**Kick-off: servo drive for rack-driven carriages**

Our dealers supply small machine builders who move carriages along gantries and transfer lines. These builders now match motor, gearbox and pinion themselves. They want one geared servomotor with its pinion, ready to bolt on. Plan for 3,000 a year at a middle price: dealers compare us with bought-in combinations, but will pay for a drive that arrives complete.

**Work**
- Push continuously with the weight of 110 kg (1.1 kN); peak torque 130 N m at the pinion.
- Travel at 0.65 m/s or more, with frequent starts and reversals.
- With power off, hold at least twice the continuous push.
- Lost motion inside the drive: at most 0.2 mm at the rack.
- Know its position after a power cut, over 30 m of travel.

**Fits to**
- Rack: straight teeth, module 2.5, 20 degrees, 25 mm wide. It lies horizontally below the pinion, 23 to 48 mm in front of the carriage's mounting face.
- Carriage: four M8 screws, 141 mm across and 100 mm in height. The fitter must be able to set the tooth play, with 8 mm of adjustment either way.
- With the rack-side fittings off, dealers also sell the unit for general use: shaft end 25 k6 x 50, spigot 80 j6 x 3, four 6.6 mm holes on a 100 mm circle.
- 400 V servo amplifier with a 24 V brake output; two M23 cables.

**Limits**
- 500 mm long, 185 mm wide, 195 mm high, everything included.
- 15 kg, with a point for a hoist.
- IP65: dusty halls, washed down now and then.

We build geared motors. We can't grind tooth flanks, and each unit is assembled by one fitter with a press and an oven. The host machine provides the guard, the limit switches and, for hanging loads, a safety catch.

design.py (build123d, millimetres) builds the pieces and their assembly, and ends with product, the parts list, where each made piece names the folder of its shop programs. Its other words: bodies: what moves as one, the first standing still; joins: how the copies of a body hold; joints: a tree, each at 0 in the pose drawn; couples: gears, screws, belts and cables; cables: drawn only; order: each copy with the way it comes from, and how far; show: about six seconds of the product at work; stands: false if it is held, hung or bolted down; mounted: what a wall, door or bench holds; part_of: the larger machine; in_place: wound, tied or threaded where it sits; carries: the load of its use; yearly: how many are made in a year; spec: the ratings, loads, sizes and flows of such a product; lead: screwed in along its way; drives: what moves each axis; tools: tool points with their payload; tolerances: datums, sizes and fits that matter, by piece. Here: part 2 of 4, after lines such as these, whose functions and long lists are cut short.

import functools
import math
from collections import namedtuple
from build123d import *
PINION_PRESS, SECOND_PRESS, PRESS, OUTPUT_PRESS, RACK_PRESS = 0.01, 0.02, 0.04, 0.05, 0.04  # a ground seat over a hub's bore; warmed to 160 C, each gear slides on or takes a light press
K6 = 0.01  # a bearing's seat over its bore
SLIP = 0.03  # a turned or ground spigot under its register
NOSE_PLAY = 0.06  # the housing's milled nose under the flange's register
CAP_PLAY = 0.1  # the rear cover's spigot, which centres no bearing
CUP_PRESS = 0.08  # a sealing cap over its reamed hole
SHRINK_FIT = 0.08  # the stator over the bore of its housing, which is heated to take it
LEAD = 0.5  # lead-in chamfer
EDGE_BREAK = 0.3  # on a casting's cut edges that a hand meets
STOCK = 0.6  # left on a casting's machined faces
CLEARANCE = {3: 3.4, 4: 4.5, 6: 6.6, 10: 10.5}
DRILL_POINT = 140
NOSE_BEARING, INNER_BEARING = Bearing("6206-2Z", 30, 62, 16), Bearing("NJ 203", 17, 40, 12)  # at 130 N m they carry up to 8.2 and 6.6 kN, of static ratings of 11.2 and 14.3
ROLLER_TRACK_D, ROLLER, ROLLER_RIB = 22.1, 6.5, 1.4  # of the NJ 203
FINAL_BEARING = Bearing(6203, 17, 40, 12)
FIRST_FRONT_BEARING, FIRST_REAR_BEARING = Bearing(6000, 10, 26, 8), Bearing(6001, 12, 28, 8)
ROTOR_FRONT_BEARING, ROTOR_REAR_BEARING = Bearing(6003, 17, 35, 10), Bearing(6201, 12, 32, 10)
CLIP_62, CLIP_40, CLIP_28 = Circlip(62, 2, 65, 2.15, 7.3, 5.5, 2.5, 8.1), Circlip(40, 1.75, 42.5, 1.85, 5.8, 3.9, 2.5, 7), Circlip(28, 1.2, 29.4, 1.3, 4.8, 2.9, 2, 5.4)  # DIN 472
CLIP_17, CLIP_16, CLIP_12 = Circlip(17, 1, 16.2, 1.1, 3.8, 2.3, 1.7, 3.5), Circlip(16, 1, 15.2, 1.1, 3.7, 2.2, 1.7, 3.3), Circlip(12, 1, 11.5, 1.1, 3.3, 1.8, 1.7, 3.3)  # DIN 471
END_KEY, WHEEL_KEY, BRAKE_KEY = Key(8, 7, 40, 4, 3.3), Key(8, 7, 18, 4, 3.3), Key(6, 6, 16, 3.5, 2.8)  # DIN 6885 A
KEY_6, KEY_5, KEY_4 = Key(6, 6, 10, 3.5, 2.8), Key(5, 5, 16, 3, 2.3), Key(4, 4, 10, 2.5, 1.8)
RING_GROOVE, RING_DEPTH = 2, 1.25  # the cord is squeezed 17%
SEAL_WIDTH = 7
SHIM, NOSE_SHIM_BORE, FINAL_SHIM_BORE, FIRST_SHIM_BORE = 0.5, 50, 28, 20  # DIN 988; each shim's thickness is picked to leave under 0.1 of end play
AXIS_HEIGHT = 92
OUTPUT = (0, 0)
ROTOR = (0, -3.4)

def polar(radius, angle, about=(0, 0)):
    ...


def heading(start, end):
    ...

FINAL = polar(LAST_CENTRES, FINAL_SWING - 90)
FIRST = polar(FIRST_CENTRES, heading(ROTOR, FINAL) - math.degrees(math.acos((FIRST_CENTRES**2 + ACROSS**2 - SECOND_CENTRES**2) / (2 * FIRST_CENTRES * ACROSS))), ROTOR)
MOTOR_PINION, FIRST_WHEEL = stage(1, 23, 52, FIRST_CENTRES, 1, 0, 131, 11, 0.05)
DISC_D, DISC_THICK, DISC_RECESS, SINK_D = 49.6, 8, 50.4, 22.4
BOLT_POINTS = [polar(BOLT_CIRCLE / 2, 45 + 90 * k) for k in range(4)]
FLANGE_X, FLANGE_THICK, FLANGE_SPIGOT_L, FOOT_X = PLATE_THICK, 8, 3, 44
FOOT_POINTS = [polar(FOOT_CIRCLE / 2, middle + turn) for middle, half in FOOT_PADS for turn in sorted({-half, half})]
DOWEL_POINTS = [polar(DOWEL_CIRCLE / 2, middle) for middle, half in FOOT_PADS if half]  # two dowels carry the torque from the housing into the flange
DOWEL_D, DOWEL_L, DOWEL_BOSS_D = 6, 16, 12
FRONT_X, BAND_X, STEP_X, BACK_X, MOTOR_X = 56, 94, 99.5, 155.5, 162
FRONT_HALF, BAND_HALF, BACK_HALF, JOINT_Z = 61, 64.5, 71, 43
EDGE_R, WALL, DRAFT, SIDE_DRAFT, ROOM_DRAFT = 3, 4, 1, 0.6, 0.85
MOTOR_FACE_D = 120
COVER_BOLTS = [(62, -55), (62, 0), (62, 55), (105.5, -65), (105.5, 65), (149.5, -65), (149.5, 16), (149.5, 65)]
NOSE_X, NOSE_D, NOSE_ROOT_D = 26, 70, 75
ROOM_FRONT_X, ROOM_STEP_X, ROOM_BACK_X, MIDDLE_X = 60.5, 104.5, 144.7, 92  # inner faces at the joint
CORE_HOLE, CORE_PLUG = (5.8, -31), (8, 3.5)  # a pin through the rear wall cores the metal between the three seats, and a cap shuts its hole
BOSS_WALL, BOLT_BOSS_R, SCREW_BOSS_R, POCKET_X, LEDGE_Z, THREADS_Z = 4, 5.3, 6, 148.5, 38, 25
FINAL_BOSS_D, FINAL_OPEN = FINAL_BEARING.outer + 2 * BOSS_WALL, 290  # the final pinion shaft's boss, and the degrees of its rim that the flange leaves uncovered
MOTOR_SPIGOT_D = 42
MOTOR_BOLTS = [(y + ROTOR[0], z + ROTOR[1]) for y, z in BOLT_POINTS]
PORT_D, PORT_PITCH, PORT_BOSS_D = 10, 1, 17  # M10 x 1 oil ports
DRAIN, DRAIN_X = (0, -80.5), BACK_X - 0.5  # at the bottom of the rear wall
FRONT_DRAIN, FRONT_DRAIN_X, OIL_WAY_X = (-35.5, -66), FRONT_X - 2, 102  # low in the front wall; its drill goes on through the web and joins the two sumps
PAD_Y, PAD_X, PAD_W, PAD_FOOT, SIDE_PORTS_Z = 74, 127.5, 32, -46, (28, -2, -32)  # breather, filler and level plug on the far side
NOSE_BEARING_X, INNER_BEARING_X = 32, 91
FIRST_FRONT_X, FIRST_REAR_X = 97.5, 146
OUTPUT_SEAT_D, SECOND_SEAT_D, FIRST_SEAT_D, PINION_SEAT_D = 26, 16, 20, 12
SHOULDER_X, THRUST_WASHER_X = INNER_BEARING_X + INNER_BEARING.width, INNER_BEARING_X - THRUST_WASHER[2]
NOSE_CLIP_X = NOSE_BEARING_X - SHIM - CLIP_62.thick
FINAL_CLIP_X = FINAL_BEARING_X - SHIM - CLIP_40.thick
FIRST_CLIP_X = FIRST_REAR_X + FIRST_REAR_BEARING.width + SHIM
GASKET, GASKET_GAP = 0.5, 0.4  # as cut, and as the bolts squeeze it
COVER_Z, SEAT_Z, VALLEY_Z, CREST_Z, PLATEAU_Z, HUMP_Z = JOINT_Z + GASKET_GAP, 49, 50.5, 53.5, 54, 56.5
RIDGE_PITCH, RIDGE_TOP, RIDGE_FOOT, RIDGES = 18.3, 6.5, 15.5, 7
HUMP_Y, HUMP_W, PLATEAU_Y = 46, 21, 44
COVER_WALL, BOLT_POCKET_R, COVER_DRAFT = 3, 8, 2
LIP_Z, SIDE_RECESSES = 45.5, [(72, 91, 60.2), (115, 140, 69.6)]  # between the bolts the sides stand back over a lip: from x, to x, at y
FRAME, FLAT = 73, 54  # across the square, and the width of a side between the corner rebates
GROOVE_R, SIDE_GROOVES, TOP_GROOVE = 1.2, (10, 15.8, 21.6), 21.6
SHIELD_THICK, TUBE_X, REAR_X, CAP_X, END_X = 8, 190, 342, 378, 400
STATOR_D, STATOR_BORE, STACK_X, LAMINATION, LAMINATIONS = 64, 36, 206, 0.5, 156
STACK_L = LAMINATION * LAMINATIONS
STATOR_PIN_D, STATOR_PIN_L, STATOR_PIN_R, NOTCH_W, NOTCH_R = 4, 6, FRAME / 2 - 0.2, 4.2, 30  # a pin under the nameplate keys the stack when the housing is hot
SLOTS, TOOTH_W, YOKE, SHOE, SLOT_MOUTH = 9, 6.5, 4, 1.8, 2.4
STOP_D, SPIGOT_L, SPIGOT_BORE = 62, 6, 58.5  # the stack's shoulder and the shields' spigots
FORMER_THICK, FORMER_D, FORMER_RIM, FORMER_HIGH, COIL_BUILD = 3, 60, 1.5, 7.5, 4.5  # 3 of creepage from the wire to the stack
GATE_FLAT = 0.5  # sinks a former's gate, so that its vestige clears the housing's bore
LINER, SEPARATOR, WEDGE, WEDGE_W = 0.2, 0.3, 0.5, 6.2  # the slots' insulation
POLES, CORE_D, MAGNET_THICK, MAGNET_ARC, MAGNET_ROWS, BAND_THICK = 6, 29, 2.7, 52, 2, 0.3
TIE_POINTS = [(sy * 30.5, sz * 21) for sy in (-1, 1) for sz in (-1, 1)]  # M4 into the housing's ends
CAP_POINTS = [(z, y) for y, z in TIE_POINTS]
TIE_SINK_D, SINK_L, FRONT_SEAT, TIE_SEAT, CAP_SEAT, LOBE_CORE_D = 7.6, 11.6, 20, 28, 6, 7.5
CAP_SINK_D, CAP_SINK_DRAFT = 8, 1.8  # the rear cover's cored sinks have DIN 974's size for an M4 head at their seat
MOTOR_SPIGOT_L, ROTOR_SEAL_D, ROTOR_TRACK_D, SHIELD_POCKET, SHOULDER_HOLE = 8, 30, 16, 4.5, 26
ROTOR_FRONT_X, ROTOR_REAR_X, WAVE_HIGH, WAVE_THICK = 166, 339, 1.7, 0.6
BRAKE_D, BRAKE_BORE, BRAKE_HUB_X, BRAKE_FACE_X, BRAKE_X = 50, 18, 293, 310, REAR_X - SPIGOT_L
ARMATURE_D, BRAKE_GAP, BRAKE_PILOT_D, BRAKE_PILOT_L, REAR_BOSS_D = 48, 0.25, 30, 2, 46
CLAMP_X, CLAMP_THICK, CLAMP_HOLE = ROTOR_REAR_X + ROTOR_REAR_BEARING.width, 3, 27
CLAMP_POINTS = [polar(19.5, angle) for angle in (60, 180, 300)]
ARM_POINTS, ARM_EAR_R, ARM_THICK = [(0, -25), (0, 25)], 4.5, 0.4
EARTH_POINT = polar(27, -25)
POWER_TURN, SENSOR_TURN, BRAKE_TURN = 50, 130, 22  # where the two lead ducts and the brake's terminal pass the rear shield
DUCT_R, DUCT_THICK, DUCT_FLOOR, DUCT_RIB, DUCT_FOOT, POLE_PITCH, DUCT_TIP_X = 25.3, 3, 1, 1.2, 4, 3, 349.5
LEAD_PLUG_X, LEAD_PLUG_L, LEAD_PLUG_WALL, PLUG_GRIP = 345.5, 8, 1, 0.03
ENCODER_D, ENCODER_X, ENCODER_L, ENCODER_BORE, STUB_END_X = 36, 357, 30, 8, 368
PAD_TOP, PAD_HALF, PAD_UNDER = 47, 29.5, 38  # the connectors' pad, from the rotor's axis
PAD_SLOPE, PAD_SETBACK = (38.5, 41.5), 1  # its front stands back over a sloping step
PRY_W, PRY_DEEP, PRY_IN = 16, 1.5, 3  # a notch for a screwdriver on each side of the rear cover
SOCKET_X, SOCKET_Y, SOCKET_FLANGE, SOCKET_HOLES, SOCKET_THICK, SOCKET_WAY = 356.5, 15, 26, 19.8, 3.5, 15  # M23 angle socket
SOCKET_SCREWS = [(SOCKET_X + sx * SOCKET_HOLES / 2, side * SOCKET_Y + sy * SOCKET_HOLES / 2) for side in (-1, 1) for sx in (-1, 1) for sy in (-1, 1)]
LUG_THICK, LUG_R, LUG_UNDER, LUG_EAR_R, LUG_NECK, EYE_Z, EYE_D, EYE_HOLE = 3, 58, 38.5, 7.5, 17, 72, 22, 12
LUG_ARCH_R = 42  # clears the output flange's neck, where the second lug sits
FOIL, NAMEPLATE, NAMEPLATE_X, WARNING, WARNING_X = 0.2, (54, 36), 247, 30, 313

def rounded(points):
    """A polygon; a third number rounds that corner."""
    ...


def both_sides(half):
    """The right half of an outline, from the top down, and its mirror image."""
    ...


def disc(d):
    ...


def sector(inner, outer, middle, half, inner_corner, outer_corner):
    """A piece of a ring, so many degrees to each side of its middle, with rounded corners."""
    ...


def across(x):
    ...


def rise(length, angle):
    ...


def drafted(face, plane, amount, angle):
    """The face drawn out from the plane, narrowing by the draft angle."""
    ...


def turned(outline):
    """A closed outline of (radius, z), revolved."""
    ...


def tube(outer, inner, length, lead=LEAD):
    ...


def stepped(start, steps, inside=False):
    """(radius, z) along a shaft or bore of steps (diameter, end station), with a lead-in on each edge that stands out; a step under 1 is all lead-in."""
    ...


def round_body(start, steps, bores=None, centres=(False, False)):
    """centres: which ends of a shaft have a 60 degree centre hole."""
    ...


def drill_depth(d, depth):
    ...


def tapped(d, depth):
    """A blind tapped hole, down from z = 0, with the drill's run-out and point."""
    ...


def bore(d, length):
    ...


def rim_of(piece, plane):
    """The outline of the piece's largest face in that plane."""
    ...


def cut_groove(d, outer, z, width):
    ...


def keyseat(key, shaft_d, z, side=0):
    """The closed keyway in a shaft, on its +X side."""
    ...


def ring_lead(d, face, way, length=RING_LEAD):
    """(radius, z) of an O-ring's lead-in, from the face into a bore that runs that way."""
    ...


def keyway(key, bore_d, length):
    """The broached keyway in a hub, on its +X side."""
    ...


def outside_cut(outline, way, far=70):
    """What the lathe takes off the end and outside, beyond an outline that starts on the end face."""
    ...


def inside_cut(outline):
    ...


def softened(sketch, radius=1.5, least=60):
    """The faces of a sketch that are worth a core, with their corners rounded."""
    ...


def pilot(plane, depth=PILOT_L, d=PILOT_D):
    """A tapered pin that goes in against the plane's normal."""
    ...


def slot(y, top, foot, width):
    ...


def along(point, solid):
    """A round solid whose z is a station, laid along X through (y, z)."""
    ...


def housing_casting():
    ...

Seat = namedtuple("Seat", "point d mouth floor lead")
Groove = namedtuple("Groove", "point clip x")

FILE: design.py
# each bearing seat, from its mouth to its shoulder or out into the chamber
FRONT_SEATS = [Seat(OUTPUT, NOSE_BEARING.outer, NOSE_X, NOSE_BEARING_X + NOSE_BEARING.width + 1, LEAD), Seat(OUTPUT, INNER_BEARING.outer, MIDDLE_X - 1.1, SHOULDER_X, 1.2),
               Seat(FINAL, FINAL_BEARING.outer, FOOT_X, SHOULDER_X, LEAD)]
REAR_SEATS = [Seat(ROTOR, MOTOR_SPIGOT_D, MOTOR_X, ROOM_BACK_X - 3, 0), Seat(FIRST, FIRST_REAR_BEARING.outer, MOTOR_X, ROOM_BACK_X - 3, LEAD),
              Seat(FIRST, FIRST_FRONT_BEARING.outer, ROOM_STEP_X + 1.5, FIRST_FRONT_X, 0.8)]
FRONT_GROOVES = [Groove(OUTPUT, CLIP_62, NOSE_CLIP_X), Groove(FINAL, CLIP_40, FINAL_CLIP_X)]
REAR_GROOVES = [Groove(FIRST, CLIP_28, FIRST_CLIP_X + CLIP_28.thick - CLIP_28.slot)]
COVER_THREAD, FOOT_THREAD, PORT_DEPTH, DOWEL_DRILLED = 12.5, 11.5, 17, 10
PAD_FACE = Plane.XZ.offset(-PAD_Y)
MOTOR_THREADS = [(MOTOR_BOLTS[:2], 13.5 - LUG_THICK), (MOTOR_BOLTS[2:], 13.5)]  # the upper screws pass through the lug


def rim_break(point, d, x, way, arc=360):
    """What breaks the rim of a round boss that runs that way from station x; an arc lies on the side away from the output axis."""
    with BuildPart() as ring:
        revolve(Plane.XZ * rounded([(d / 2 - EDGE_BREAK, x), (d / 2 + 1, x), (d / 2 + 1, x + way * (EDGE_BREAK + 1))]), Axis.Z, arc)
    return along(point, ring.part.rotate(Axis.Z, heading(OUTPUT, point) - arc / 2))


def make_gear_housing():
    with BuildPart() as housing:
        add(housing_casting())
        with Locations((BACK_X, 0, JOINT_Z)):  # the cover's joint
            Box(BACK_X, 3 * BACK_HALF, 1, align=(Align.MAX, Align.CENTER, Align.MIN), mode=Mode.SUBTRACT)
        split(bisect_by=across(MOTOR_X), keep=Keep.BOTTOM)
        split(bisect_by=PAD_FACE, keep=Keep.TOP)
        nose = (NOSE_D - NOSE_PLAY) / 2
        add(along(OUTPUT, outside_cut([(nose, NOSE_X), (nose, FOOT_X)], -1, AXIS_HEIGHT)), mode=Mode.SUBTRACT)
        for seat in FRONT_SEATS + REAR_SEATS:
            lead = [(seat.d / 2 + seat.lead, seat.mouth)] if seat.lead else []
            add(along(seat.point, inside_cut([*lead, (seat.d / 2, seat.mouth + math.copysign(seat.lead, seat.floor - seat.mouth)), (seat.d / 2, seat.floor)])), mode=Mode.SUBTRACT)
        for groove in FRONT_GROOVES + REAR_GROOVES:
            add(along(groove.point, Pos(0, 0, groove.x) * bore(groove.clip.groove, groove.clip.slot)), mode=Mode.SUBTRACT)
        with Locations(*[(*point, JOINT_Z) for point in COVER_BOLTS]):
            add(tapped(6, COVER_THREAD), mode=Mode.SUBTRACT)
        with Locations(*[Plane((FOOT_X, *point), z_dir=(-1, 0, 0)) for point in FOOT_POINTS]):
            add(tapped(6, FOOT_THREAD), mode=Mode.SUBTRACT)
        with Locations(*[Plane((FOOT_X, *point), z_dir=(1, 0, 0)) for point in DOWEL_POINTS]):
            drill = DOWEL_D / 2 - 0.1
            add([bore(DOWEL_D, DOWEL_L / 2), turned([(0, 0), (drill, 0), (drill, DOWEL_DRILLED), (0, DOWEL_DRILLED + rise(drill, 90 - DRILL_POINT / 2))])], mode=Mode.SUBTRACT)
        for points, depth in MOTOR_THREADS:
            with Locations(*[Plane((MOTOR_X, *point), z_dir=(1, 0, 0)) for point in points]):
                add(tapped(6, depth), mode=Mode.SUBTRACT)
        with Locations(Plane((DRAIN_X, *DRAIN), z_dir=(1, 0, 0)), Plane((FRONT_DRAIN_X, *FRONT_DRAIN), z_dir=(-1, 0, 0))):
            add(bore(PORT_BOSS_D, 1), mode=Mode.SUBTRACT)
        with Locations(Plane((DRAIN_X, *DRAIN), z_dir=(-1, 0, 0)), Plane((FRONT_DRAIN_X, *FRONT_DRAIN), z_dir=(1, 0, 0)), *[Plane((PAD_X, PAD_Y, z), z_dir=(0, -1, 0)) for z in SIDE_PORTS_Z]):
            add(bore(PORT_D, PORT_DEPTH), mode=Mode.SUBTRACT)
        add([along(FRONT_DRAIN, bore(PORT_D - PORT_PITCH, OIL_WAY_X)), along(CORE_HOLE, Pos(0, 0, ROOM_BACK_X - 3) * bore(CORE_PLUG[0], MOTOR_X))], mode=Mode.SUBTRACT)
        chamfer([*rim_of(housing, PAD_FACE).edges(), *rim_of(housing, across(FRONT_DRAIN_X)).edges()], EDGE_BREAK)
        add([rim_break(ROTOR, MOTOR_FACE_D, MOTOR_X, -1), rim_break(FINAL, FINAL_BOSS_D, FOOT_X, 1, FINAL_OPEN)], mode=Mode.SUBTRACT)
    return housing.part


# ================================================================ gear cover and gasket
def cover_plan():
    half = [(FRONT_X, FRONT_HALF, EDGE_R), (BAND_X, FRONT_HALF + rise(BAND_X - FRONT_X, DRAFT), 1), (BAND_X, BAND_HALF, 1.5), (STEP_X, BAND_HALF, 1.5), (STEP_X, BACK_HALF, EDGE_R), (BACK_X, BACK_HALF, EDGE_R)]
    return rounded([*half, *[(x, -y, r) for x, y, r in reversed(half)]])


def opening_plan(margin, back=ROOM_BACK_X):
    """Both chambers seen from above, keeping that far from the bolts."""
    with BuildSketch() as plan:
        for start, end, half in ((ROOM_FRONT_X, ROOM_STEP_X + 12, FRONT_HALF - WALL), (ROOM_STEP_X, back, BACK_HALF - WALL)):
            with Locations(((start + end) / 2, 0)):
                Rectangle(end - start, 2 * half)
        with Locations(*COVER_BOLTS):
            Circle(margin, mode=Mode.SUBTRACT)
        fillet(plan.vertices(), 0.8)
    return plan.face()


GASKET_HOLE, GASKET_MARGIN = 6, 6.3


def make_cover_gasket():
    with BuildPart() as gasket:
        with BuildSketch():
            add(cover_plan())
            add(opening_plan(GASKET_MARGIN), mode=Mode.SUBTRACT)
            with Locations(*COVER_BOLTS):
                Circle(GASKET_HOLE / 2, mode=Mode.SUBTRACT)
        extrude(amount=GASKET)
    return gasket.part


def ridges(drop=0):
    """The corrugated top, seen along X."""
    half = []
    for y in (k * RIDGE_PITCH for k in range(RIDGES // 2 + 1)):
        half += [(y - RIDGE_FOOT / 2, VALLEY_Z, 2), (y - RIDGE_TOP / 2, CREST_Z, 4), (y + RIDGE_TOP / 2, CREST_Z, 4), (y + RIDGE_FOOT / 2, VALLEY_Z, 2)]
    half = [*half[2:-2], (FRONT_HALF - 3.5, CREST_Z, 2.5), (FRONT_HALF - 1, SEAT_Z), (BACK_HALF + 2, SEAT_Z), (BACK_HALF + 2, JOINT_Z - 2)]
    return rounded(both_sides([(y, z - drop, *r) for y, z, *r in half]))


def hump(side, inner, outer, top, slope, inset=0):
    """A raised field over the rear chamber."""
    start, end = STEP_X + 1.5 + inset, BACK_X - 1 - 2 * inset
    plan = rounded([(x, side * y, 9 - inset / 2) for x, y in ((start, inner + inset), (end, inner + inset), (end, outer - inset), (start, outer - inset))])
    with BuildPart() as field:
        add(drafted(plan, Plane.XY.offset(SEAT_Z - 0.5 - inset), top - SEAT_Z + 0.5, slope))
        fillet(field.faces().sort_by(Axis.Z)[-1].edges(), 2)
    return field.part


@functools.cache
def cover_casting():
    under = COVER_Z - STOCK
    with BuildPart() as hollow:
        add(drafted(opening_plan(BOLT_POCKET_R + COVER_WALL, BACK_X - WALL), Plane.XY.offset(under), CREST_Z - under, 3))
        extrude(across(FRONT_X) * ridges(COVER_WALL), amount=BACK_X - FRONT_X, mode=Mode.INTERSECT)
        for side in (-1, 1):
            for start, end, inner, outer, top, slope in ((STEP_X + 9, BACK_X - 8, HUMP_Y - 6, HUMP_Y + 6, HUMP_Z, 22), (STEP_X + 18, BACK_X - 18, HUMP_Y, BACK_HALF - WALL - 1, PLATEAU_Z, 12)):
                plan = rounded([(x, side * y, 4) for x, y in ((start, inner), (end, inner), (end, outer), (start, outer))])
                add(drafted(plan, Plane.XY.offset(COVER_Z + 2), top - COVER_WALL - COVER_Z - 2, slope))
    with BuildPart() as casting:
        add(drafted(cover_plan(), Plane.XY.offset(under), HUMP_Z - under, COVER_DRAFT))
        extrude(across(FRONT_X - 1) * ridges(), amount=BACK_X - FRONT_X + 2, mode=Mode.INTERSECT)
        for side in (-1, 1):
            add(hump(side, PLATEAU_Y, BACK_HALF - 1, PLATEAU_Z, 20))
            add(hump(side, HUMP_Y - HUMP_W / 2, HUMP_Y + HUMP_W / 2, HUMP_Z, 38))
            for start, end, half in SIDE_RECESSES:
                plan = rounded([(x, side * y, 2) for x, y in ((start, half), (end, half), (end, half + 6), (start, half + 6))])
                add(drafted(plan, Plane.XY.offset(HUMP_Z), LIP_Z - HUMP_Z, COVER_DRAFT), mode=Mode.SUBTRACT)
        for point in COVER_BOLTS:
            add(drafted(disc(2 * BOLT_POCKET_R + 3), Plane((*point, SEAT_Z + 9)), -9, 10), mode=Mode.SUBTRACT)
        add([hollow.part, drafted(opening_plan(GASKET_MARGIN), Plane.XY.offset(under), SEAT_Z - COVER_WALL - under, 3)], mode=Mode.SUBTRACT)
    return casting.part


def make_gear_cover():
    with BuildPart() as cover:
        add(cover_casting())
        split(bisect_by=Plane.XY.offset(COVER_Z), keep=Keep.TOP)
        with Locations(*[(*point, SEAT_Z) for point in COVER_BOLTS]):
            Hole(CLEARANCE[6] / 2)
    return cover.part


# ================================================================ motor
def frame_outline(grow=0):
    """The square with rebated corners."""
    side, flat = FRAME / 2 + grow, FLAT / 2 + grow
    corner = [(flat, side, 3), (flat, flat, 3), (side, flat, 3)]
    return rounded(both_sides([*corner, *[(y, -z, r) for y, z, r in reversed(corner)]]))


def pad_outline(grow):
    """The pad that the connectors stand on; it overhangs the frame's flat."""
    flat = FLAT / 2 + grow
    return rounded(both_sides([(PAD_HALF + grow, PAD_TOP + 1.2, 1), (PAD_HALF + grow, PAD_UNDER, 1.5), (flat, PAD_UNDER - 3, 1.5), (flat, flat + 3)]))


def tube_section():
    with BuildSketch() as section:
        add(frame_outline())
        with Locations(*[(sy * FRAME / 2, sz * z) for sy in (-1, 1) for sz in (-1, 1) for z in SIDE_GROOVES], *[(sy * TOP_GROOVE, sz * FRAME / 2) for sy in (-1, 1) for sz in (-1, 1)]):
            Circle(GROOVE_R, mode=Mode.SUBTRACT)
    return section.face()


TUBE_L, TIE_THREAD = REAR_X - TUBE_X, 13.5
TUBE_BORES = [(STATOR_D, TUBE_X + SPIGOT_L + 2), (STOP_D, STACK_X), (STATOR_D, REAR_X)]
TUBE_INSIDE = [*ring_lead(STATOR_D, 0, 1), *stepped(TUBE_X, TUBE_BORES, True)[2:-2], *reversed(ring_lead(STATOR_D, TUBE_L, -1))]


def make_motor_housing():
    with BuildPart() as housing:
        extrude(tube_section(), amount=TUBE_L)
        add(inside_cut(TUBE_INSIDE), mode=Mode.SUBTRACT)
        with Locations(Plane((0, 0, NAMEPLATE_X - TUBE_X), z_dir=(0, 1, 0))):
            add(bore(STATOR_PIN_D, FRAME), mode=Mode.SUBTRACT)
        with Locations(*[Plane((*point, z), z_dir=(0, 0, way)) for point in TIE_POINTS for z, way in ((0, -1), (TUBE_L, 1))]):
            add(tapped(4, TIE_THREAD), mode=Mode.SUBTRACT)
    return housing.part


def spigot(d, face, end, outer, play=SLIP):
    """A centring spigot with its lead-in, and the face that it stands on."""
    r, way = (d - play) / 2, math.copysign(LEAD, face - end)
    return [(r - LEAD, end), (r, end + way), (r, face), (outer, face)]


# The front shield's own z is 0 on the face that lies against the gearbox.
SHIELD_L, SHIELD_BOSS_D = TUBE_X - MOTOR_X, 43
WAVE_Z, SHIELD_BOSS_Z = ROTOR_FRONT_X - WAVE_HIGH - MOTOR_X, ROTOR_FRONT_X + ROTOR_FRONT_BEARING.width + 1 - MOTOR_X
SHIELD_FRONT = [*spigot(MOTOR_SPIGOT_D, 0, -MOTOR_SPIGOT_L, MOTOR_FACE_D / 2 - LEAD), (MOTOR_FACE_D / 2, LEAD), (MOTOR_FACE_D / 2, SHIELD_THICK + 1)]
SHIELD_BACK = spigot(STATOR_D, SHIELD_L, SHIELD_L + SPIGOT_L, 50)
SHIELD_SEAL_BORE = [(ROTOR_SEAL_D / 2 + LEAD, -MOTOR_SPIGOT_L), (ROTOR_SEAL_D / 2, 1 - MOTOR_SPIGOT_L), (ROTOR_SEAL_D / 2, -0.5), (SHOULDER_HOLE / 2 - 1, -0.5)]
SHIELD_BEARING_BORE = [(ROTOR_FRONT_BEARING.outer / 2 + LEAD, SHIELD_BOSS_Z), (ROTOR_FRONT_BEARING.outer / 2, SHIELD_BOSS_Z - LEAD), (ROTOR_FRONT_BEARING.outer / 2, WAVE_Z), (SHOULDER_HOLE / 2, WAVE_Z), (SHOULDER_HOLE / 2, -2)]
SPIGOT_RING_Z, RING_LAND = -5, 1.5
SPIGOT_GROOVE_D, MOTOR_GROOVE_D = MOTOR_SPIGOT_D - 2 * RING_DEPTH, STATOR_D - 2 * RING_DEPTH


def cast_spigot(d, face, end, inner, back):
    """A spigot as cast, from inside the body at back; its end and side carry stock."""
    way = math.copysign(STOCK, end - face)
    return turned([(inner / 2, back), (d / 2 + STOCK + 0.4, back), (d / 2 + STOCK, end + way), (inner / 2, end + way)])


@functools.cache
def front_shield_casting():
    end, nose = SHIELD_L + SPIGOT_L + STOCK, -MOTOR_SPIGOT_L - STOCK
    seal, seat, hole = ROTOR_SEAL_D / 2 - STOCK, ROTOR_FRONT_BEARING.outer / 2 - STOCK, SHOULDER_HOLE / 2 - STOCK
    with BuildSketch() as pockets:
        Circle(MOTOR_FACE_D / 2 - BOSS_WALL)
        Circle(MOTOR_SPIGOT_D / 2 + 2, mode=Mode.SUBTRACT)
        with Locations(*BOLT_POINTS):
            Circle(7, mode=Mode.SUBTRACT)
        with PolarLocations(MOTOR_FACE_D / 3, 2, 90):
            Rectangle(MOTOR_FACE_D / 3, WALL, mode=Mode.SUBTRACT)
        fillet(pockets.vertices(), 2)
    with BuildPart() as casting:
        add(drafted(disc(MOTOR_FACE_D + 2 * STOCK + 0.6), Plane.XY.offset(-STOCK), SHIELD_THICK + STOCK, 2))
        add(drafted(frame_outline(0.4), Plane.XY.offset(SHIELD_THICK), SHIELD_L + STOCK - SHIELD_THICK, 1.1))
        add(cast_spigot(STATOR_D, SHIELD_L, SHIELD_L + SPIGOT_L, 0, SHIELD_L))
        add(cast_spigot(MOTOR_SPIGOT_D, 0, -MOTOR_SPIGOT_L, 0, 0))
        add(inside_cut([(SPIGOT_BORE / 2, end), (SPIGOT_BORE / 2 - 0.5, SHIELD_THICK, 1.5), (SHIELD_BOSS_D / 2 + 0.4, SHIELD_THICK, 1.5), (SHIELD_BOSS_D / 2, SHIELD_BOSS_Z),
                        (seat, SHIELD_BOSS_Z), (seat - 0.5, WAVE_Z + STOCK), (hole, WAVE_Z + STOCK), (hole - 0.3, -0.5 - STOCK), (seal - 0.4, -0.5 - STOCK), (seal, nose)]), mode=Mode.SUBTRACT)
        for pocket in pockets.faces():
            add(drafted(pocket, Plane.XY.offset(-STOCK), SHIELD_POCKET + STOCK, 4), mode=Mode.SUBTRACT)
        sinks = [Pos(y, z - math.copysign(1.5, z)) * slot(0, SINK_L / 2, -SINK_L / 2, TIE_SINK_D + 1) for y, z in TIE_POINTS]
        for turn, floor in ((0, FRONT_SEAT), (90, SHIELD_L - 3.5)):  # the screws' sinks, and cores in the other corners
            add([drafted(sink.rotate(Axis.Z, turn), Plane.XY.offset(SHIELD_POCKET), floor - SHIELD_POCKET, 2) for sink in sinks], mode=Mode.SUBTRACT)
    return casting.part


def make_front_shield():
    with BuildPart() as shield:
        add(front_shield_casting())
        add([outside_cut(SHIELD_FRONT, -1), outside_cut(SHIELD_BACK, 1), inside_cut(SHIELD_SEAL_BORE), inside_cut(SHIELD_BEARING_BORE)], mode=Mode.SUBTRACT)
        chamfer(rim_of(shield, Plane.XY.offset(SHIELD_THICK)).edges(), LEAD)
        cut_groove(SPIGOT_GROOVE_D, MOTOR_SPIGOT_D + 1, SPIGOT_RING_Z, RING_GROOVE)
        cut_groove(MOTOR_GROOVE_D, STATOR_D + 1, SHIELD_L + RING_LAND, RING_GROOVE)
        with Locations(*BOLT_POINTS):
            Hole(CLEARANCE[6] / 2)
        with Locations(*TIE_POINTS):
            Hole(CLEARANCE[4] / 2)
    return shield.part


# The rear shield's own z is 0 on the face that lies against the motor housing.
REAR_L, REAR_BOSS_Z, REAR_SEAT_Z = CAP_X - REAR_X, CLAMP_X - REAR_X - 0.1, ROTOR_REAR_X - REAR_X
PILOT_Z = -SPIGOT_L - BRAKE_PILOT_L
REAR_PILOT, REAR_FRONT = spigot(BRAKE_PILOT_D, -SPIGOT_L, PILOT_Z, BRAKE_D / 2), spigot(STATOR_D, 0, -SPIGOT_L, 60)  # centre the brake and the shield itself
REAR_REGISTER = [*ring_lead(STATOR_D, REAR_L, -1), (STATOR_D / 2, REAR_L - SPIGOT_L - 0.5), (STATOR_D / 2 - 1.5, REAR_L - SPIGOT_L - 2)]
REAR_BEARING_BORE = [(ROTOR_REAR_BEARING.outer / 2 + LEAD, REAR_BOSS_Z), (ROTOR_REAR_BEARING.outer / 2, REAR_BOSS_Z - LEAD), (ROTOR_REAR_BEARING.outer / 2, REAR_SEAT_Z), (SHOULDER_HOLE / 2, REAR_SEAT_Z), (SHOULDER_HOLE / 2, PILOT_Z - 1)]
REAR_FACED_D, EARTH_Z = REAR_BOSS_D + 1, 6
SOCKET_FACE = Plane.XZ.offset(-PAD_TOP)
CAP_THREAD, SOCKET_THREAD, PAD_L = 11.5, 5.5, SOCKET_X - REAR_X + SOCKET_FLANGE / 2 + 1


def wire_ways():
    """The cored openings from the connectors down into the chamber, clear of the screws of connectors and cover"""
    with BuildSketch() as openings:
        with Locations(*[(side * (SOCKET_Y - 1.25), SOCKET_X - REAR_X) for side in (-1, 1)]):
            Rectangle(SOCKET_FLANGE - 5.5, SOCKET_FLANGE - 4)
        with Locations(*[(y, x - REAR_X) for x, y in SOCKET_SCREWS]):
            Circle(3, mode=Mode.SUBTRACT)
        with Locations(*[(y, REAR_L) for y, z in CAP_POINTS if z > 0]):
            Rectangle(8, 2 * drill_depth(4, CAP_THREAD) + 5, mode=Mode.SUBTRACT)
    return [drafted(face, Plane.XZ.offset(-PAD_TOP - 2), PAD_TOP - 20, 1.5) for face in softened(openings, 1.2)]


def comb_width(poles):
    return poles * POLE_PITCH + DUCT_RIB


@functools.cache
def rear_shield_chamber():
    """The room for encoder and leads, with the bearing's boss and the earth boss in it, and a window for each terminal"""
    end, seat, hole, top = REAR_L + STOCK, ROTOR_REAR_BEARING.outer / 2 - STOCK, SHOULDER_HOLE / 2 - STOCK, REAR_BOSS_Z + STOCK
    with BuildPart() as chamber:
        add(inside_cut([(STATOR_D / 2 - STOCK, end), (STATOR_D / 2 - STOCK - 0.7, 3, 1), (SPIGOT_BORE / 2 + 0.4, 3), (SPIGOT_BORE / 2, -1.5), (REAR_BOSS_D / 2 + 0.2, -1.5), (REAR_BOSS_D / 2 - 0.3, top),
                        (seat, top), (seat - 0.4, REAR_SEAT_Z + STOCK), (hole, REAR_SEAT_Z + STOCK), (hole - 0.3, PILOT_Z - STOCK)]))
        add(drafted(slot(0, STATOR_D / 2 + 4, REAR_BOSS_D / 2 - 6, 7.5).rotate(Axis.Z, heading((0, 0), EARTH_POINT) - 90), Plane.XY.offset(-2), EARTH_Z + 2, 3), mode=Mode.SUBTRACT)
        for turn, poles in ((POWER_TURN, 3), (SENSOR_TURN, 3), (BRAKE_TURN, 2)):
            with BuildSketch(mode=Mode.PRIVATE) as window:
                with PolarLocations(DUCT_R + DUCT_THICK / 2, 1, turn):
                    RectangleRounded(DUCT_THICK + 1.5, comb_width(poles) + 1.5, 1.1)
            add(drafted(window.face(), Plane.XY.offset(3.5), -3.5 - SPIGOT_L - STOCK, 2))
    return chamber.part


@functools.cache
def rear_shield_outside():
    with BuildPart() as outside:
        add(drafted(frame_outline(0.4), Plane.XY.offset(-STOCK), REAR_L + 2 * STOCK, 0.8))
        add(drafted(pad_outline(0.4), Plane.XY.offset(-STOCK), PAD_L + STOCK, 0.8))
        step = [(PAD_SLOPE[0], -STOCK), (PAD_SLOPE[1], PAD_SETBACK), (PAD_TOP + 2, PAD_SETBACK), (PAD_TOP + 2, -STOCK)]
        extrude(Plane.YZ * rounded(step), amount=FRAME / 2, both=True, mode=Mode.SUBTRACT)
        add([cast_spigot(STATOR_D, 0, -SPIGOT_L, 0, 0), cast_spigot(BRAKE_PILOT_D, -SPIGOT_L, PILOT_Z, 0, -SPIGOT_L)])
        lower = [point for point in CAP_POINTS if point[1] < 0]
        for points, z in ((TIE_POINTS, TIE_SEAT - 4.5), (lower, REAR_L - CAP_THREAD - 3.5)):  # cores in the corners
            add([pilot(Plane((*point, -STOCK), z_dir=(0, 0, -1)), z + STOCK, LOBE_CORE_D) for point in points], mode=Mode.SUBTRACT)
        add(drafted(sector(STATOR_D / 2 + 1.4, FRAME / 2 - 0.4, 90, 10, 1, 1), Plane.XY.offset(-STOCK), 3.5, 3), mode=Mode.SUBTRACT)  # cores the metal under the pad
        for points, d in ((TIE_POINTS, TIE_SINK_D - 0.8), (CAP_POINTS, 3)):
            add([pilot(Plane((*point, REAR_L + STOCK)), REAR_L - TIE_SEAT, d) for point in points], mode=Mode.SUBTRACT)
    return outside.part


def rear_shield_casting():
    with BuildPart() as casting:
        add(rear_shield_outside())
        add([rear_shield_chamber(), *wire_ways()], mode=Mode.SUBTRACT)
    return casting.part


def proud_edges(shield):
    """The front's outline stands just proud of the motor housing; along its top the pad's step slopes away."""
    return rim_of(shield, Plane.XY).edges().sort_by(Axis.Y)[:-1]


def make_rear_shield():
    with BuildPart() as shield:
        add(rear_shield_casting())
        split(bisect_by=Plane.XY.offset(REAR_L), keep=Keep.BOTTOM)
        split(bisect_by=SOCKET_FACE, keep=Keep.TOP)
        add([outside_cut([*REAR_PILOT[:3], *REAR_FRONT], -1), inside_cut(REAR_REGISTER), inside_cut(REAR_BEARING_BORE)], mode=Mode.SUBTRACT)
        chamfer([*rim_of(shield, SOCKET_FACE).edges(), *proud_edges(shield)], EDGE_BREAK)
        with Locations((0, 0, REAR_BOSS_Z)):
            add(bore(REAR_FACED_D, 2 * STOCK), mode=Mode.SUBTRACT)
        cut_groove(MOTOR_GROOVE_D, STATOR_D + 1, -RING_LAND - RING_GROOVE, RING_GROOVE)
        with Locations(*[(*point, REAR_L) for point in TIE_POINTS]):
            CounterBoreHole(CLEARANCE[4] / 2, TIE_SINK_D / 2, REAR_L - TIE_SEAT)
        with Locations(*CLAMP_POINTS):
            Hole(CLEARANCE[3] / 2)
        with Locations(EARTH_POINT):
            Hole(3 / 2)
        with Locations(*[(*point, REAR_L) for point in CAP_POINTS]):
            add(tapped(4, CAP_THREAD), mode=Mode.SUBTRACT)
        with Locations(*[Plane((y, PAD_TOP, x - REAR_X), z_dir=(0, 1, 0)) for x, y in SOCKET_SCREWS]):
            add(tapped(3, SOCKET_THREAD), mode=Mode.SUBTRACT)
    return shield.part


# The rear cover's own z is 0 on the face that lies against the rear shield
CAP_L = END_X - CAP_X
CAP_FRONT = spigot(STATOR_D, 0, -SPIGOT_L, 50, CAP_PLAY)
PRY_POINTS = [(side * FRAME / 2, 0) for side in (-1, 1)]

@functools.cache
def rear_cover_casting():
    with BuildPart() as casting:
        add(drafted(frame_outline(), Plane.XY.offset(-STOCK), CAP_L + STOCK, DRAFT))
        fillet(casting.faces().sort_by(Axis.Z)[-1].edges(), 1.5)
        add(cast_spigot(STATOR_D, 0, -SPIGOT_L, 0, 0))
        add(inside_cut([(SPIGOT_BORE / 2, -SPIGOT_L - STOCK), (SPIGOT_BORE / 2 - 0.5, CAP_L - COVER_WALL, 1.5)]), mode=Mode.SUBTRACT)
        add([pilot(Plane((*point, -STOCK), z_dir=(0, 0, -1)), CAP_L - COVER_WALL, LOBE_CORE_D) for point in TIE_POINTS], mode=Mode.SUBTRACT)
        for point in CAP_POINTS:
            add(drafted(disc(CAP_SINK_D + 2 * rise(CAP_L - CAP_SEAT, CAP_SINK_DRAFT)), Plane((*point, CAP_L)), CAP_SEAT - CAP_L, CAP_SINK_DRAFT), mode=Mode.SUBTRACT)
    return casting.part


def make_rear_cover():
    with BuildPart() as cover:
        add(rear_cover_casting())
        add(outside_cut(CAP_FRONT, -1), mode=Mode.SUBTRACT)
        cut_groove(MOTOR_GROOVE_D, STATOR_D + 1, -RING_LAND - RING_GROOVE, RING_GROOVE)
        with Locations(*CAP_POINTS):
            Hole(CLEARANCE[4] / 2)
        with BuildSketch():
            with Locations(*PRY_POINTS):
                SlotOverall(PRY_W, 2 * PRY_IN, rotation=90)
        extrude(amount=PRY_DEEP, mode=Mode.SUBTRACT)
    return cover.part


SLOT_R, SHOE_R = STATOR_D / 2 - YOKE, STATOR_BORE / 2 + SHOE


def slot_outline():
    """One winding slot, on +X between two parallel-sided teeth, with its mouth running into the bore."""
    half = 180 / SLOTS
    beside = lambda r: polar(r, half - math.degrees(math.asin(TOOTH_W / 2 / r)))
    side = [(STATOR_BORE / 2 - 1, SLOT_MOUTH / 2), (SHOE_R - 0.7, SLOT_MOUTH / 2), (*beside(SHOE_R), 0.5), (*beside(SLOT_R), 0.5)]
    return [*side, (SLOT_R + 0.6, 0), *[(x, -y, *r) for x, y, *r in reversed(side)]]


def tooth_star(outer, inner):
    with BuildSketch() as star:
        Circle(outer / 2)
        Circle(inner / 2, mode=Mode.SUBTRACT)
        with PolarLocations(0, SLOTS):
            add(rounded(slot_outline()), mode=Mode.SUBTRACT)
    return star.face()


def notch_outline():
    """The notch for the stator's pin, in the rim behind a tooth."""
    turn, out = -180 / SLOTS, STATOR_D / 2 + 0.5
    return [polar(side * NOTCH_W / 2, turn + 90, polar(r, turn)) for r, side in ((NOTCH_R, -1), (out, -1), (out, 1), (NOTCH_R, 1))]


def make_stator_lamination():
    with BuildPart() as lamination:
        extrude(tooth_star(STATOR_D + SHRINK_FIT, STATOR_BORE), amount=LAMINATION)
        extrude(rounded(notch_outline()), amount=LAMINATION, mode=Mode.SUBTRACT)
    return lamination.part


def make_end_former():  # keeps the coils' ends off the stack
    with BuildPart() as former:
        edge, outer = FORMER_D / 2 + 0.75, FORMER_D / 2 + 0.5
        extrude(tooth_star(2 * edge, STATOR_BORE + 0.6), amount=FORMER_THICK)
        add(turned([(outer - FORMER_RIM, FORMER_THICK), (outer, FORMER_THICK), (outer - 0.1, FORMER_HIGH), (outer - FORMER_RIM + 0.1, FORMER_HIGH)]))
        split(bisect_by=Plane((edge - GATE_FLAT, 0, 0), z_dir=(1, 0, rise(1, DRAFT))), keep=Keep.BOTTOM)
    return former.part


COIL_IN, COIL_OUT, COIL_L = SHOE_R + 0.6, SLOT_R - 1.9, STACK_L + 2 * FORMER_THICK
COIL_END_X, SEPARATOR_L = STACK_X + STACK_L + FORMER_THICK + COIL_BUILD, COIL_L + 2 * COIL_BUILD + 2


def make_slot_liner():
    with BuildPart() as liner:
        with BuildSketch():
            add(rounded(slot_outline()[1:-1]))
            offset(amount=-LINER, mode=Mode.SUBTRACT)
            Rectangle(2 * SHOE_R, SLOT_MOUTH, mode=Mode.SUBTRACT)
        extrude(amount=COIL_L)
    return liner.part


def make_slot_wedge():  # lies on the liner's lips and shuts the slot's mouth
    (lip, mouth), (corner, half, _) = slot_outline()[1:3]
    slope = (corner - lip) / (half - mouth)
    near = [(lip + LINER * math.hypot(1, slope) + slope * (abs(y) - mouth), y) for y in (-WEDGE_W / 2, -mouth, mouth, WEDGE_W / 2)]
    with BuildPart() as wedge:
        extrude(rounded([*near, *[(x + WEDGE, y) for x, y in reversed(near)]]), amount=COIL_L)
    return wedge.part


def make_phase_separator():  # between the two coils of a slot, from the wedge to the liner's back and past the coils' ends
    inner, outer = slot_outline()[1][0] + LINER + WEDGE + 0.01, SLOT_R + 0.3
    with BuildPart() as separator:
        with Locations((inner, 0, 0)):
            Box(outer - inner, SEPARATOR, SEPARATOR_L, align=(Align.MIN, Align.CENTER, Align.CENTER))
    return separator.part


def make_coil():  # round a tooth that points along +X
    with BuildPart() as coil:
        for r in (COIL_IN, COIL_OUT):
            with BuildSketch(Plane.YZ.offset(r)):
                RectangleRounded(2 * rise(r, 180 / SLOTS) - SEPARATOR / math.cos(math.pi / SLOTS), COIL_L + 2 * COIL_BUILD, COIL_BUILD)
        loft()
        Box(2 * SLOT_R, TOOTH_W + 2 * LINER, COIL_L, mode=Mode.SUBTRACT)
    return coil.part


# A duct, a terminal and their plugs have their own X along the motor and their own Z pointing outward, from the duct's underside.
DUCT_L, DUCT_FOOT_Z = DUCT_TIP_X - COIL_END_X, COIL_OUT - DUCT_R


def comb(poles, start, end):
    """A bar with a groove for each lead; a contact is crimped to the lead at its end"""
    with BuildPart() as bar:
        with Locations((start, 0, 0)):
            Box(end - start, comb_width(poles), DUCT_THICK, align=(Align.MIN, Align.CENTER, Align.MIN))
        chamfer(bar.faces().sort_by(Axis.X)[-1].edges(), 0.4)
        with Locations((start + 2, 0, DUCT_FLOOR)), GridLocations(0, POLE_PITCH, 1, poles):
            Box(end - start, POLE_PITCH - DUCT_RIB, DUCT_THICK, align=(Align.MIN, Align.CENTER, Align.MIN), mode=Mode.SUBTRACT)
    return bar.part


def make_lead_duct():  # carries leads past the brake and through the rear shield; its foot sticks between a coil and the former's rim
    with BuildPart() as duct:
        add(comb(3, 0, DUCT_L))
        with BuildSketch(Plane.YZ):
            with Locations((0, -DUCT_R)):
                Circle(FORMER_D / 2 + 0.5 - FORMER_RIM)
            with Locations((0, DUCT_FOOT_Z)):
                Rectangle(comb_width(3), 2 * DUCT_THICK, align=(Align.CENTER, Align.MIN), mode=Mode.INTERSECT)
        extrude(amount=-DUCT_FOOT)
    return duct.part


def on_duct(x, turn):
    """The place of a duct, terminal or plug in a round piece's own coordinates."""
    return Rot(0, 0, turn) * Location(Plane((DUCT_R, 0, x), (0, 0, 1), (1, 0, 0)))


ROTOR_START_X, PINION_GROOVE_X = MOTOR_PINION.x - 2.6, MOTOR_PINION.x - CLIP_12.slot
PINION_KEY_X, BRAKE_KEY_X = MOTOR_PINION.x + MOTOR_PINION.width / 2, BRAKE_HUB_X + BRAKE_KEY.length / 2 + 1
STUB_THREAD, BRAKE_HUB_L, ROTOR_ABUTMENT_D = 9, 18, 17.5
ROTOR_STEPS = [(PINION_SEAT_D + PINION_PRESS, MOTOR_PINION.x + MOTOR_PINION.width), (ROTOR_TRACK_D, ROTOR_FRONT_X - 0.5), (ROTOR_FRONT_BEARING.bore + K6, ROTOR_FRONT_X + ROTOR_FRONT_BEARING.width),
               (22, STACK_X - 1), (CORE_D, STACK_X + STACK_L + 1), (24, BRAKE_HUB_X - SHIM), (BRAKE_BORE + PRESS, BRAKE_HUB_X + BRAKE_HUB_L), (ROTOR_ABUTMENT_D, ROTOR_REAR_X),
               (ROTOR_REAR_BEARING.bore + K6, CLAMP_X + 2.5), (ENCODER_BORE - SLIP, STUB_END_X)]


def make_rotor_shaft():
    with BuildPart() as shaft:
        add(round_body(ROTOR_START_X, ROTOR_STEPS, centres=(True, False)))
        add(keyseat(KEY_4, PINION_SEAT_D, PINION_KEY_X - ROTOR_START_X), mode=Mode.SUBTRACT)
        add(keyseat(BRAKE_KEY, BRAKE_BORE, BRAKE_KEY_X - ROTOR_START_X), mode=Mode.SUBTRACT)
        for x in (PINION_GROOVE_X, CLAMP_X):
            cut_groove(CLIP_12.groove, CLIP_12.d + 1, x - ROTOR_START_X, CLIP_12.slot)
        with Locations((0, 0, STUB_END_X - ROTOR_START_X)):
            add(tapped(3, STUB_THREAD), mode=Mode.SUBTRACT)
    return shaft.part


def clamp_outline():
    with BuildSketch() as outline:
        Circle(REAR_FACED_D / 2)
        SlotCenterToCenter(math.dist(*ARM_POINTS), 2 * ARM_EAR_R, rotation=90)
        fillet(outline.vertices().filter_by(lambda v: abs(math.hypot(v.X, v.Y) - REAR_FACED_D / 2) < 0.01 and abs(v.Y) > 1), 1.5)
        Circle(CLAMP_HOLE / 2, mode=Mode.SUBTRACT)
    return outline.face()


def make_clamp_plate():  # holds the rear bearing and carries the encoder's spring arm
    with BuildPart() as plate:
        extrude(clamp_outline(), amount=CLAMP_THICK)
        with Locations(*CLAMP_POINTS):
            Hole(CLEARANCE[3] / 2)
        with Locations(*ARM_POINTS):
            Hole(3 / 2)
    return plate.part


def make_lifting_lug():
    with BuildPart() as lug:
        with BuildSketch() as outline:
            Circle(LUG_R)
            with Locations((0, LUG_UNDER)):
                Rectangle(2 * BOLT_POINTS[0][0], LUG_R, align=(Align.CENTER, Align.MIN), mode=Mode.INTERSECT)
            with Locations(*BOLT_POINTS[:2]):
                Circle(LUG_EAR_R)
            with Locations((0, EYE_Z)):
                Circle(EYE_D / 2)
                Rectangle(LUG_NECK, EYE_D, align=(Align.CENTER, Align.MAX))
            fillet(outline.vertices().filter_by(lambda v: v.Y < EYE_Z - 1 and not (abs(v.X) > 40 and v.Y < LUG_UNDER)), 2)
            with Locations((0, EYE_Z)):
                Circle(EYE_HOLE / 2, mode=Mode.SUBTRACT)
            with Locations(*BOLT_POINTS[:2]):
                Circle(CLEARANCE[6] / 2, mode=Mode.SUBTRACT)
            Circle(LUG_ARCH_R, mode=Mode.SUBTRACT)
        extrude(amount=LUG_THICK)
    return lug.part


def make_nameplate():
    with BuildPart() as foil:
        with BuildSketch():
            RectangleRounded(*NAMEPLATE, 1.5)
        extrude(amount=FOIL)
    return foil.part


def make_warning_label():
    with BuildPart() as foil:
        extrude(rounded([(*polar(WARNING / math.sqrt(3), angle), 1.5) for angle in (90, 210, 330)]), amount=FOIL)
    return foil.part


# ================================================================ bought parts
def hex_socket(across_flats, top, depth):
    with BuildPart() as socket:
        with BuildSketch(Plane.XY.offset(top)):
            RegularPolygon(across_flats / 2, 6, major_radius=False)
        extrude(amount=-depth)
    return socket.part


def shank(d, length):
    return [(0, -length), (0.4 * d, -length), (d / 2, 0.1 * d - length)]


def hex_head(across_flats, z, high):
    with BuildPart() as head:
        add(hex_socket(across_flats, z + high, high))
        corner, cut = 0.6 * across_flats, 0.06 * across_flats
        add(turned([(0, z), (corner, z), (corner, z + high - cut), (across_flats / 2 - 0.1, z + high), (0, z + high)]), mode=Mode.INTERSECT)
    return head.part


def make_hex_bolt(length):  # ISO 4017 M6
    with BuildPart() as bolt:
        add(turned([*shank(6, length), (3, 0), (0, 0)]))
        add(hex_head(10, 0, 4))
    return bolt.part


def make_cap_screw(d, length):  # ISO 4762
    head, key = {3: (5.5, 2.5), 4: (7, 3), 6: (10, 5)}[d]
    with BuildPart() as screw:
        add(turned([*shank(d, length), (d / 2, 0), (head / 2, 0), (head / 2, 0.9 * d), (0.45 * head, d), (0, d)]))
        add(hex_socket(key, d, 0.55 * d), mode=Mode.SUBTRACT)
    return screw.part


def make_end_screw():  # ISO 10642 M10 x 30
    with BuildPart() as screw:
        add(turned([*shank(10, 30), (5, 5 - SINK_D / 2), (SINK_D / 2, 0), (0, 0)]))
        add(hex_socket(6, 0, 4.4), mode=Mode.SUBTRACT)
    return screw.part


def make_dowel(d, length):  # ISO 2338
    with BuildPart() as pin:
        Cylinder(d / 2, length, align=(Align.CENTER, Align.CENTER, Align.MIN))
        chamfer(pin.edges().filter_by(GeomType.CIRCLE), d / 10)
    return pin.part


LOCK_OD, LOCK_THICK, LOCK_WIDE = 6.2, 0.8, 1.3


def make_lock_washer():  # DIN 127 B M3, pressed flat
    with BuildPart() as washer:
        add(tube(LOCK_OD, LOCK_OD - 2 * LOCK_WIDE, LOCK_THICK, 0))
        with Locations(Location((LOCK_OD / 2, 0, LOCK_THICK / 2), (30, 0, 0))):
            Box(LOCK_OD / 2, 0.25, 4 * LOCK_THICK, mode=Mode.SUBTRACT)
    return washer.part


def race_d(bearing):
    return bearing.bore + 0.32 * (bearing.outer - bearing.bore)


def ball_row(bearing, play=0):
    with BuildPart() as row:
        with Locations((0, 0, bearing.width / 2)):
            Torus((bearing.bore + bearing.outer) / 4, 0.145 * (bearing.outer - bearing.bore) + play)
    return row.part


def make_inner_ring(bearing):
    with BuildPart() as ring:
        add(tube(race_d(bearing), bearing.bore, bearing.width, 0.3))
        add(ball_row(bearing, 0.03), mode=Mode.SUBTRACT)
    return ring.part


def make_outer_ring(bearing):
    """With its row of balls, and shields that lie below its faces."""
    inner, shield, outer, width = race_d(bearing) / 2 + 0.1, (bearing.outer - 0.27 * (bearing.outer - bearing.bore)) / 2, bearing.outer / 2, bearing.width
    half = [(inner, 0.3), (shield, 0.3), (shield, 0), (outer - 0.3, 0), (outer, 0.3)]
    with BuildPart() as ring:
        add([turned([*half, *[(r, width - z) for r, z in reversed(half)]]), ball_row(bearing)])
    return ring.part


def make_roller_inner(bearing):
    """Its one rib lies on z = 0."""
    bore_r, track, width, shoulder = bearing.bore / 2, ROLLER_TRACK_D / 2, bearing.width, (bearing.width - ROLLER) / 2
    return turned([(bore_r + 0.3, 0), (track + ROLLER_RIB, 0), (track + ROLLER_RIB, shoulder), (track, shoulder), (track, width - 1), (track - 0.3, width), (bore_r + 0.3, width), (bore_r, width - 0.3), (bore_r, 0.3)])


def make_roller_outer(bearing):
    """With its row of rollers between two ribs."""
    track, outer, width, shoulder = ROLLER_TRACK_D / 2 + 0.03, bearing.outer / 2, bearing.width, (bearing.width - ROLLER) / 2 + 0.03
    half = [(track, shoulder), (track + ROLLER - ROLLER_RIB, shoulder), (track + ROLLER - ROLLER_RIB, 0), (outer - 0.3, 0), (outer, 0.3)]
    return turned([*half, *[(r, width - z) for r, z in reversed(half)]])


def make_bore_circlip(clip):
    """Drawn 0.1 into the floor of the groove that it springs against."""
    outer = clip.groove / 2 + 0.1
    reach, apart = outer - clip.lug + clip.eye, clip.gap / 2 + clip.eye
    turn = math.asin(apart / reach)
    with BuildPart() as ring:
        with BuildSketch() as flat:
            Circle(outer + clip.back)
            with Locations((0, -0.2 * clip.back)):
                Circle(outer - 0.8 * clip.back, mode=Mode.SUBTRACT)
            with Locations(Rot(0, 0, math.degrees(turn)) * Pos(-clip.gap / 4, -outer)):
                Rectangle(2 * clip.eye + clip.gap / 2, 2 * clip.lug)
            mirror(about=Plane.YZ)
            Circle(outer, mode=Mode.INTERSECT)
            Rectangle(clip.gap, 2 * outer, align=(Align.CENTER, Align.MAX), mode=Mode.SUBTRACT)
            fillet(flat.vertices(), 0.2 * clip.back)
            with Locations(*[(side * apart, -reach * math.cos(turn)) for side in (-1, 1)]):
                Circle(clip.eye / 2, mode=Mode.SUBTRACT)
        extrude(amount=clip.thick)
    return ring.part


def make_shaft_circlip(clip):
    inner, apart = clip.groove / 2, clip.gap / 2 + clip.eye
    with BuildPart() as ring:
        with BuildSketch() as flat:
            with Locations((0, 0.2 * clip.back)):
                Circle(inner + 0.8 * clip.back)
            with Locations((-apart, -0.6 * inner), (apart, -0.6 * inner)):
                Rectangle(2 * clip.eye, inner + clip.lug, align=(Align.CENTER, Align.MAX))
            Circle(inner + clip.lug, mode=Mode.INTERSECT)
            Circle(inner, mode=Mode.SUBTRACT)
            Rectangle(clip.gap, inner + 2 * clip.lug, align=(Align.CENTER, Align.MAX), mode=Mode.SUBTRACT)
            fillet(flat.vertices(), 0.15 * clip.back)
            with Locations(*[(side * apart, -math.sqrt((inner + clip.lug - clip.eye) ** 2 - apart**2)) for side in (-1, 1)]):
                Circle(clip.eye / 2, mode=Mode.SUBTRACT)
        extrude(amount=clip.thick)
    return ring.part


def make_key(key, ends=SlotOverall):
    with BuildPart() as bar:
        with BuildSketch():
            ends(key.length, key.width)
        extrude(amount=key.height)
        chamfer(bar.faces().filter_by(Axis.Z).edges(), 0.3)
    return bar.part


def make_shaft_seal(d, outer, dust_lip):
    """The air side lies on z = 0."""
    r, h, w = d / 2, (outer - d) / 2, SEAL_WIDTH
    case = [(0.93, 0), (1, 0.1), (1, 0.9), (0.93, 1), (0.76, 1), (0.72, 0.95), (0.72, 0.28)]
    lip = [(0.3, 0.28), (0.25, 0.42), (0.3, 0.56), (0.3, 0.76), (0.36, 0.8), (0.36, 0.88), (0.3, 0.95), (0.23, 0.95), (0, 0.72), (0.205, 0.28), *([(0.21, 0.18), (0, 0.1), (0, 0.04)] if dust_lip else []), (0.22, 0)]
    return turned([*[(r + a * h, b * w) for a, b in case], *[(r + a * w, b * w) for a, b in lip]])


def make_closing_cap(d, width):
    """The closed side lies on z = 0."""
    return turned([(0, 0), (d / 2 - 0.4, 0), (d / 2, 0.4), (d / 2, width - 0.8), (d / 2 - 0.4, width), (d / 2 - 2, width), (d / 2 - 2, 1.8), (0, 1.8)])


def make_core_plug(d, high):
    """A drawn cup; its rim lies on z = 0."""
    with BuildPart() as cup:
        Cylinder((d + CUP_PRESS) / 2, high, align=(Align.CENTER, Align.CENTER, Align.MIN))
        fillet(cup.faces().sort_by(Axis.Z)[-1].edges(), 1.2)
        offset(amount=-0.7, openings=cup.faces().sort_by(Axis.Z)[0])
    return cup.part


def make_o_ring(ring):
    with BuildPart() as torus:
        Torus((ring.bore + ring.cord) / 2, ring.cord / 2)
    return torus.part


def make_wave_washer():
    """Drawn 0.3 into the bearing ring that it presses."""
    wave = (WAVE_HIGH + 0.3 - WAVE_THICK) / 2
    rim = lambda r: Edge.make_spline([(*polar(r, a), wave + wave * math.cos(math.radians(3 * a))) for a in range(0, 360, 10)], periodic=True)
    with BuildPart() as washer:
        extrude(Face.make_surface_from_curves(rim(29 / 2), rim(34.6 / 2)), amount=WAVE_THICK, dir=(0, 0, 1))
    return washer.part


PORT_THREAD = [(0, -8), (4.3, -8), (5, -7.3), (5, -1.5), (4.2, -1.5), (4.2, 0)]


def make_screw_plug():  # DIN 908 M10 x 1
    with BuildPart() as plug:
        add(turned([*PORT_THREAD, (7, 0), (7, 2.5), (6.5, 3), (0, 3)]))
        add(hex_socket(5, 3, 5), mode=Mode.SUBTRACT)
    return plug.part


def make_breather():
    with BuildPart() as valve:
        add(turned([*PORT_THREAD, (6, 0), (6, 5), (4, 5), (4, 7), (5.5, 7), (5.5, 11, 1.5), (0, 11)]))
        add(hex_head(14, 0, 5))
        add(turned([(0, -8), (1.5, -8), (1.5, 6.5), (0, 6.5)]), mode=Mode.SUBTRACT)
        with Locations((0, 0, 6)):
            Cylinder(0.6, 10, rotation=(0, 90, 0), mode=Mode.SUBTRACT)
    return valve.part


MAGNET_L = STACK_L / MAGNET_ROWS


def make_magnet():
    with BuildPart() as magnet:
        with BuildSketch(Plane.XZ):
            with Locations((CORE_D / 2, 0)):
                Rectangle(MAGNET_THICK, MAGNET_L, align=Align.MIN)
        revolve(axis=Axis.Z, revolution_arc=MAGNET_ARC)
    return magnet.part


def make_rotor_band():
    return tube(CORE_D + 2 * (MAGNET_THICK + BAND_THICK), CORE_D + 2 * MAGNET_THICK, STACK_L, 0)


BRAKE_L, BRAKE_THREAD = BRAKE_X - BRAKE_FACE_X, 11


def make_brake_body():
    """Outer pole, coil and inner pole, and the terminal for its plug; the pole faces lie on z = 0."""
    r, pole, inner, root = BRAKE_D / 2, ARMATURE_D / 2, BRAKE_PILOT_D / 2, BRAKE_L - 10
    with BuildPart() as body:
        add(turned([(inner, 0), (inner + 2.5, 0), (inner + 2.5, 1), (pole - 2, 1), (pole - 2, 0), (pole, 0), (r, 2), (r, BRAKE_L - LEAD), (r - LEAD, BRAKE_L), (inner + LEAD, BRAKE_L), (inner, BRAKE_L - LEAD)]))
        with Locations(*[(*point, BRAKE_L) for point in CLAMP_POINTS]):
            add(tapped(3, BRAKE_THREAD), mode=Mode.SUBTRACT)
        with Locations(on_duct(root, BRAKE_TURN)):
            add(comb(2, 0, DUCT_TIP_X - BRAKE_FACE_X - root))
            Box(8, comb_width(2), 2, align=(Align.MIN, Align.CENTER, Align.MAX))
    return body.part


def make_brake_hub():
    """Hub, leaf spring and armature."""
    face, r, hub = BRAKE_FACE_X - BRAKE_HUB_X - BRAKE_GAP, ARMATURE_D / 2, BRAKE_PILOT_D / 2 - 1
    with BuildPart() as part:
        add(turned([(hub, 0), (hub, face - 7), (r - 2, face - 7), (r - 2, face - 4), (r - 4, face - 4), (r - 4, face - 3.4), (r, face - 3.4), (r, face), (hub, face), (hub, BRAKE_HUB_L),
                    *reversed(stepped(0, [(BRAKE_BORE, BRAKE_HUB_L)], True))]))
        add(keyway(BRAKE_KEY, BRAKE_BORE, BRAKE_HUB_L), mode=Mode.SUBTRACT)
    return part.part


def make_lead_plug(poles):
    """Its blades enter the grooves, so it goes on one way only; its mouth lies on x = 0."""
    with BuildPart() as plug:
        with Locations((0, 0, DUCT_THICK / 2)):
            Box(LEAD_PLUG_L, comb_width(poles) + 2 * LEAD_PLUG_WALL, DUCT_THICK + 2 * LEAD_PLUG_WALL, align=(Align.MIN, Align.CENTER, Align.CENTER))
        fillet(plug.edges().filter_by(Axis.X), LEAD_PLUG_WALL)
        add(comb(poles, -LEAD_PLUG_L, DUCT_TIP_X - LEAD_PLUG_X), mode=Mode.SUBTRACT)
        with Locations((0, 0, PLUG_GRIP)):  # the lip that grips the underside
            Box(LEAD_PLUG_L, comb_width(poles), LEAD_PLUG_WALL, align=(Align.MIN, Align.CENTER, Align.MAX))
    return plug.part


ARM_X = CLAMP_X + CLAMP_THICK
ENCODER_Z, ENCODER_END_Z, STUB_Z = ENCODER_X - ARM_X, ENCODER_X + ENCODER_L - ARM_X, STUB_END_X - ARM_X
PLUG, PLUG_X, PLUG_Z = (9, 7, 5), 381, ENCODER_D / 2 + 1
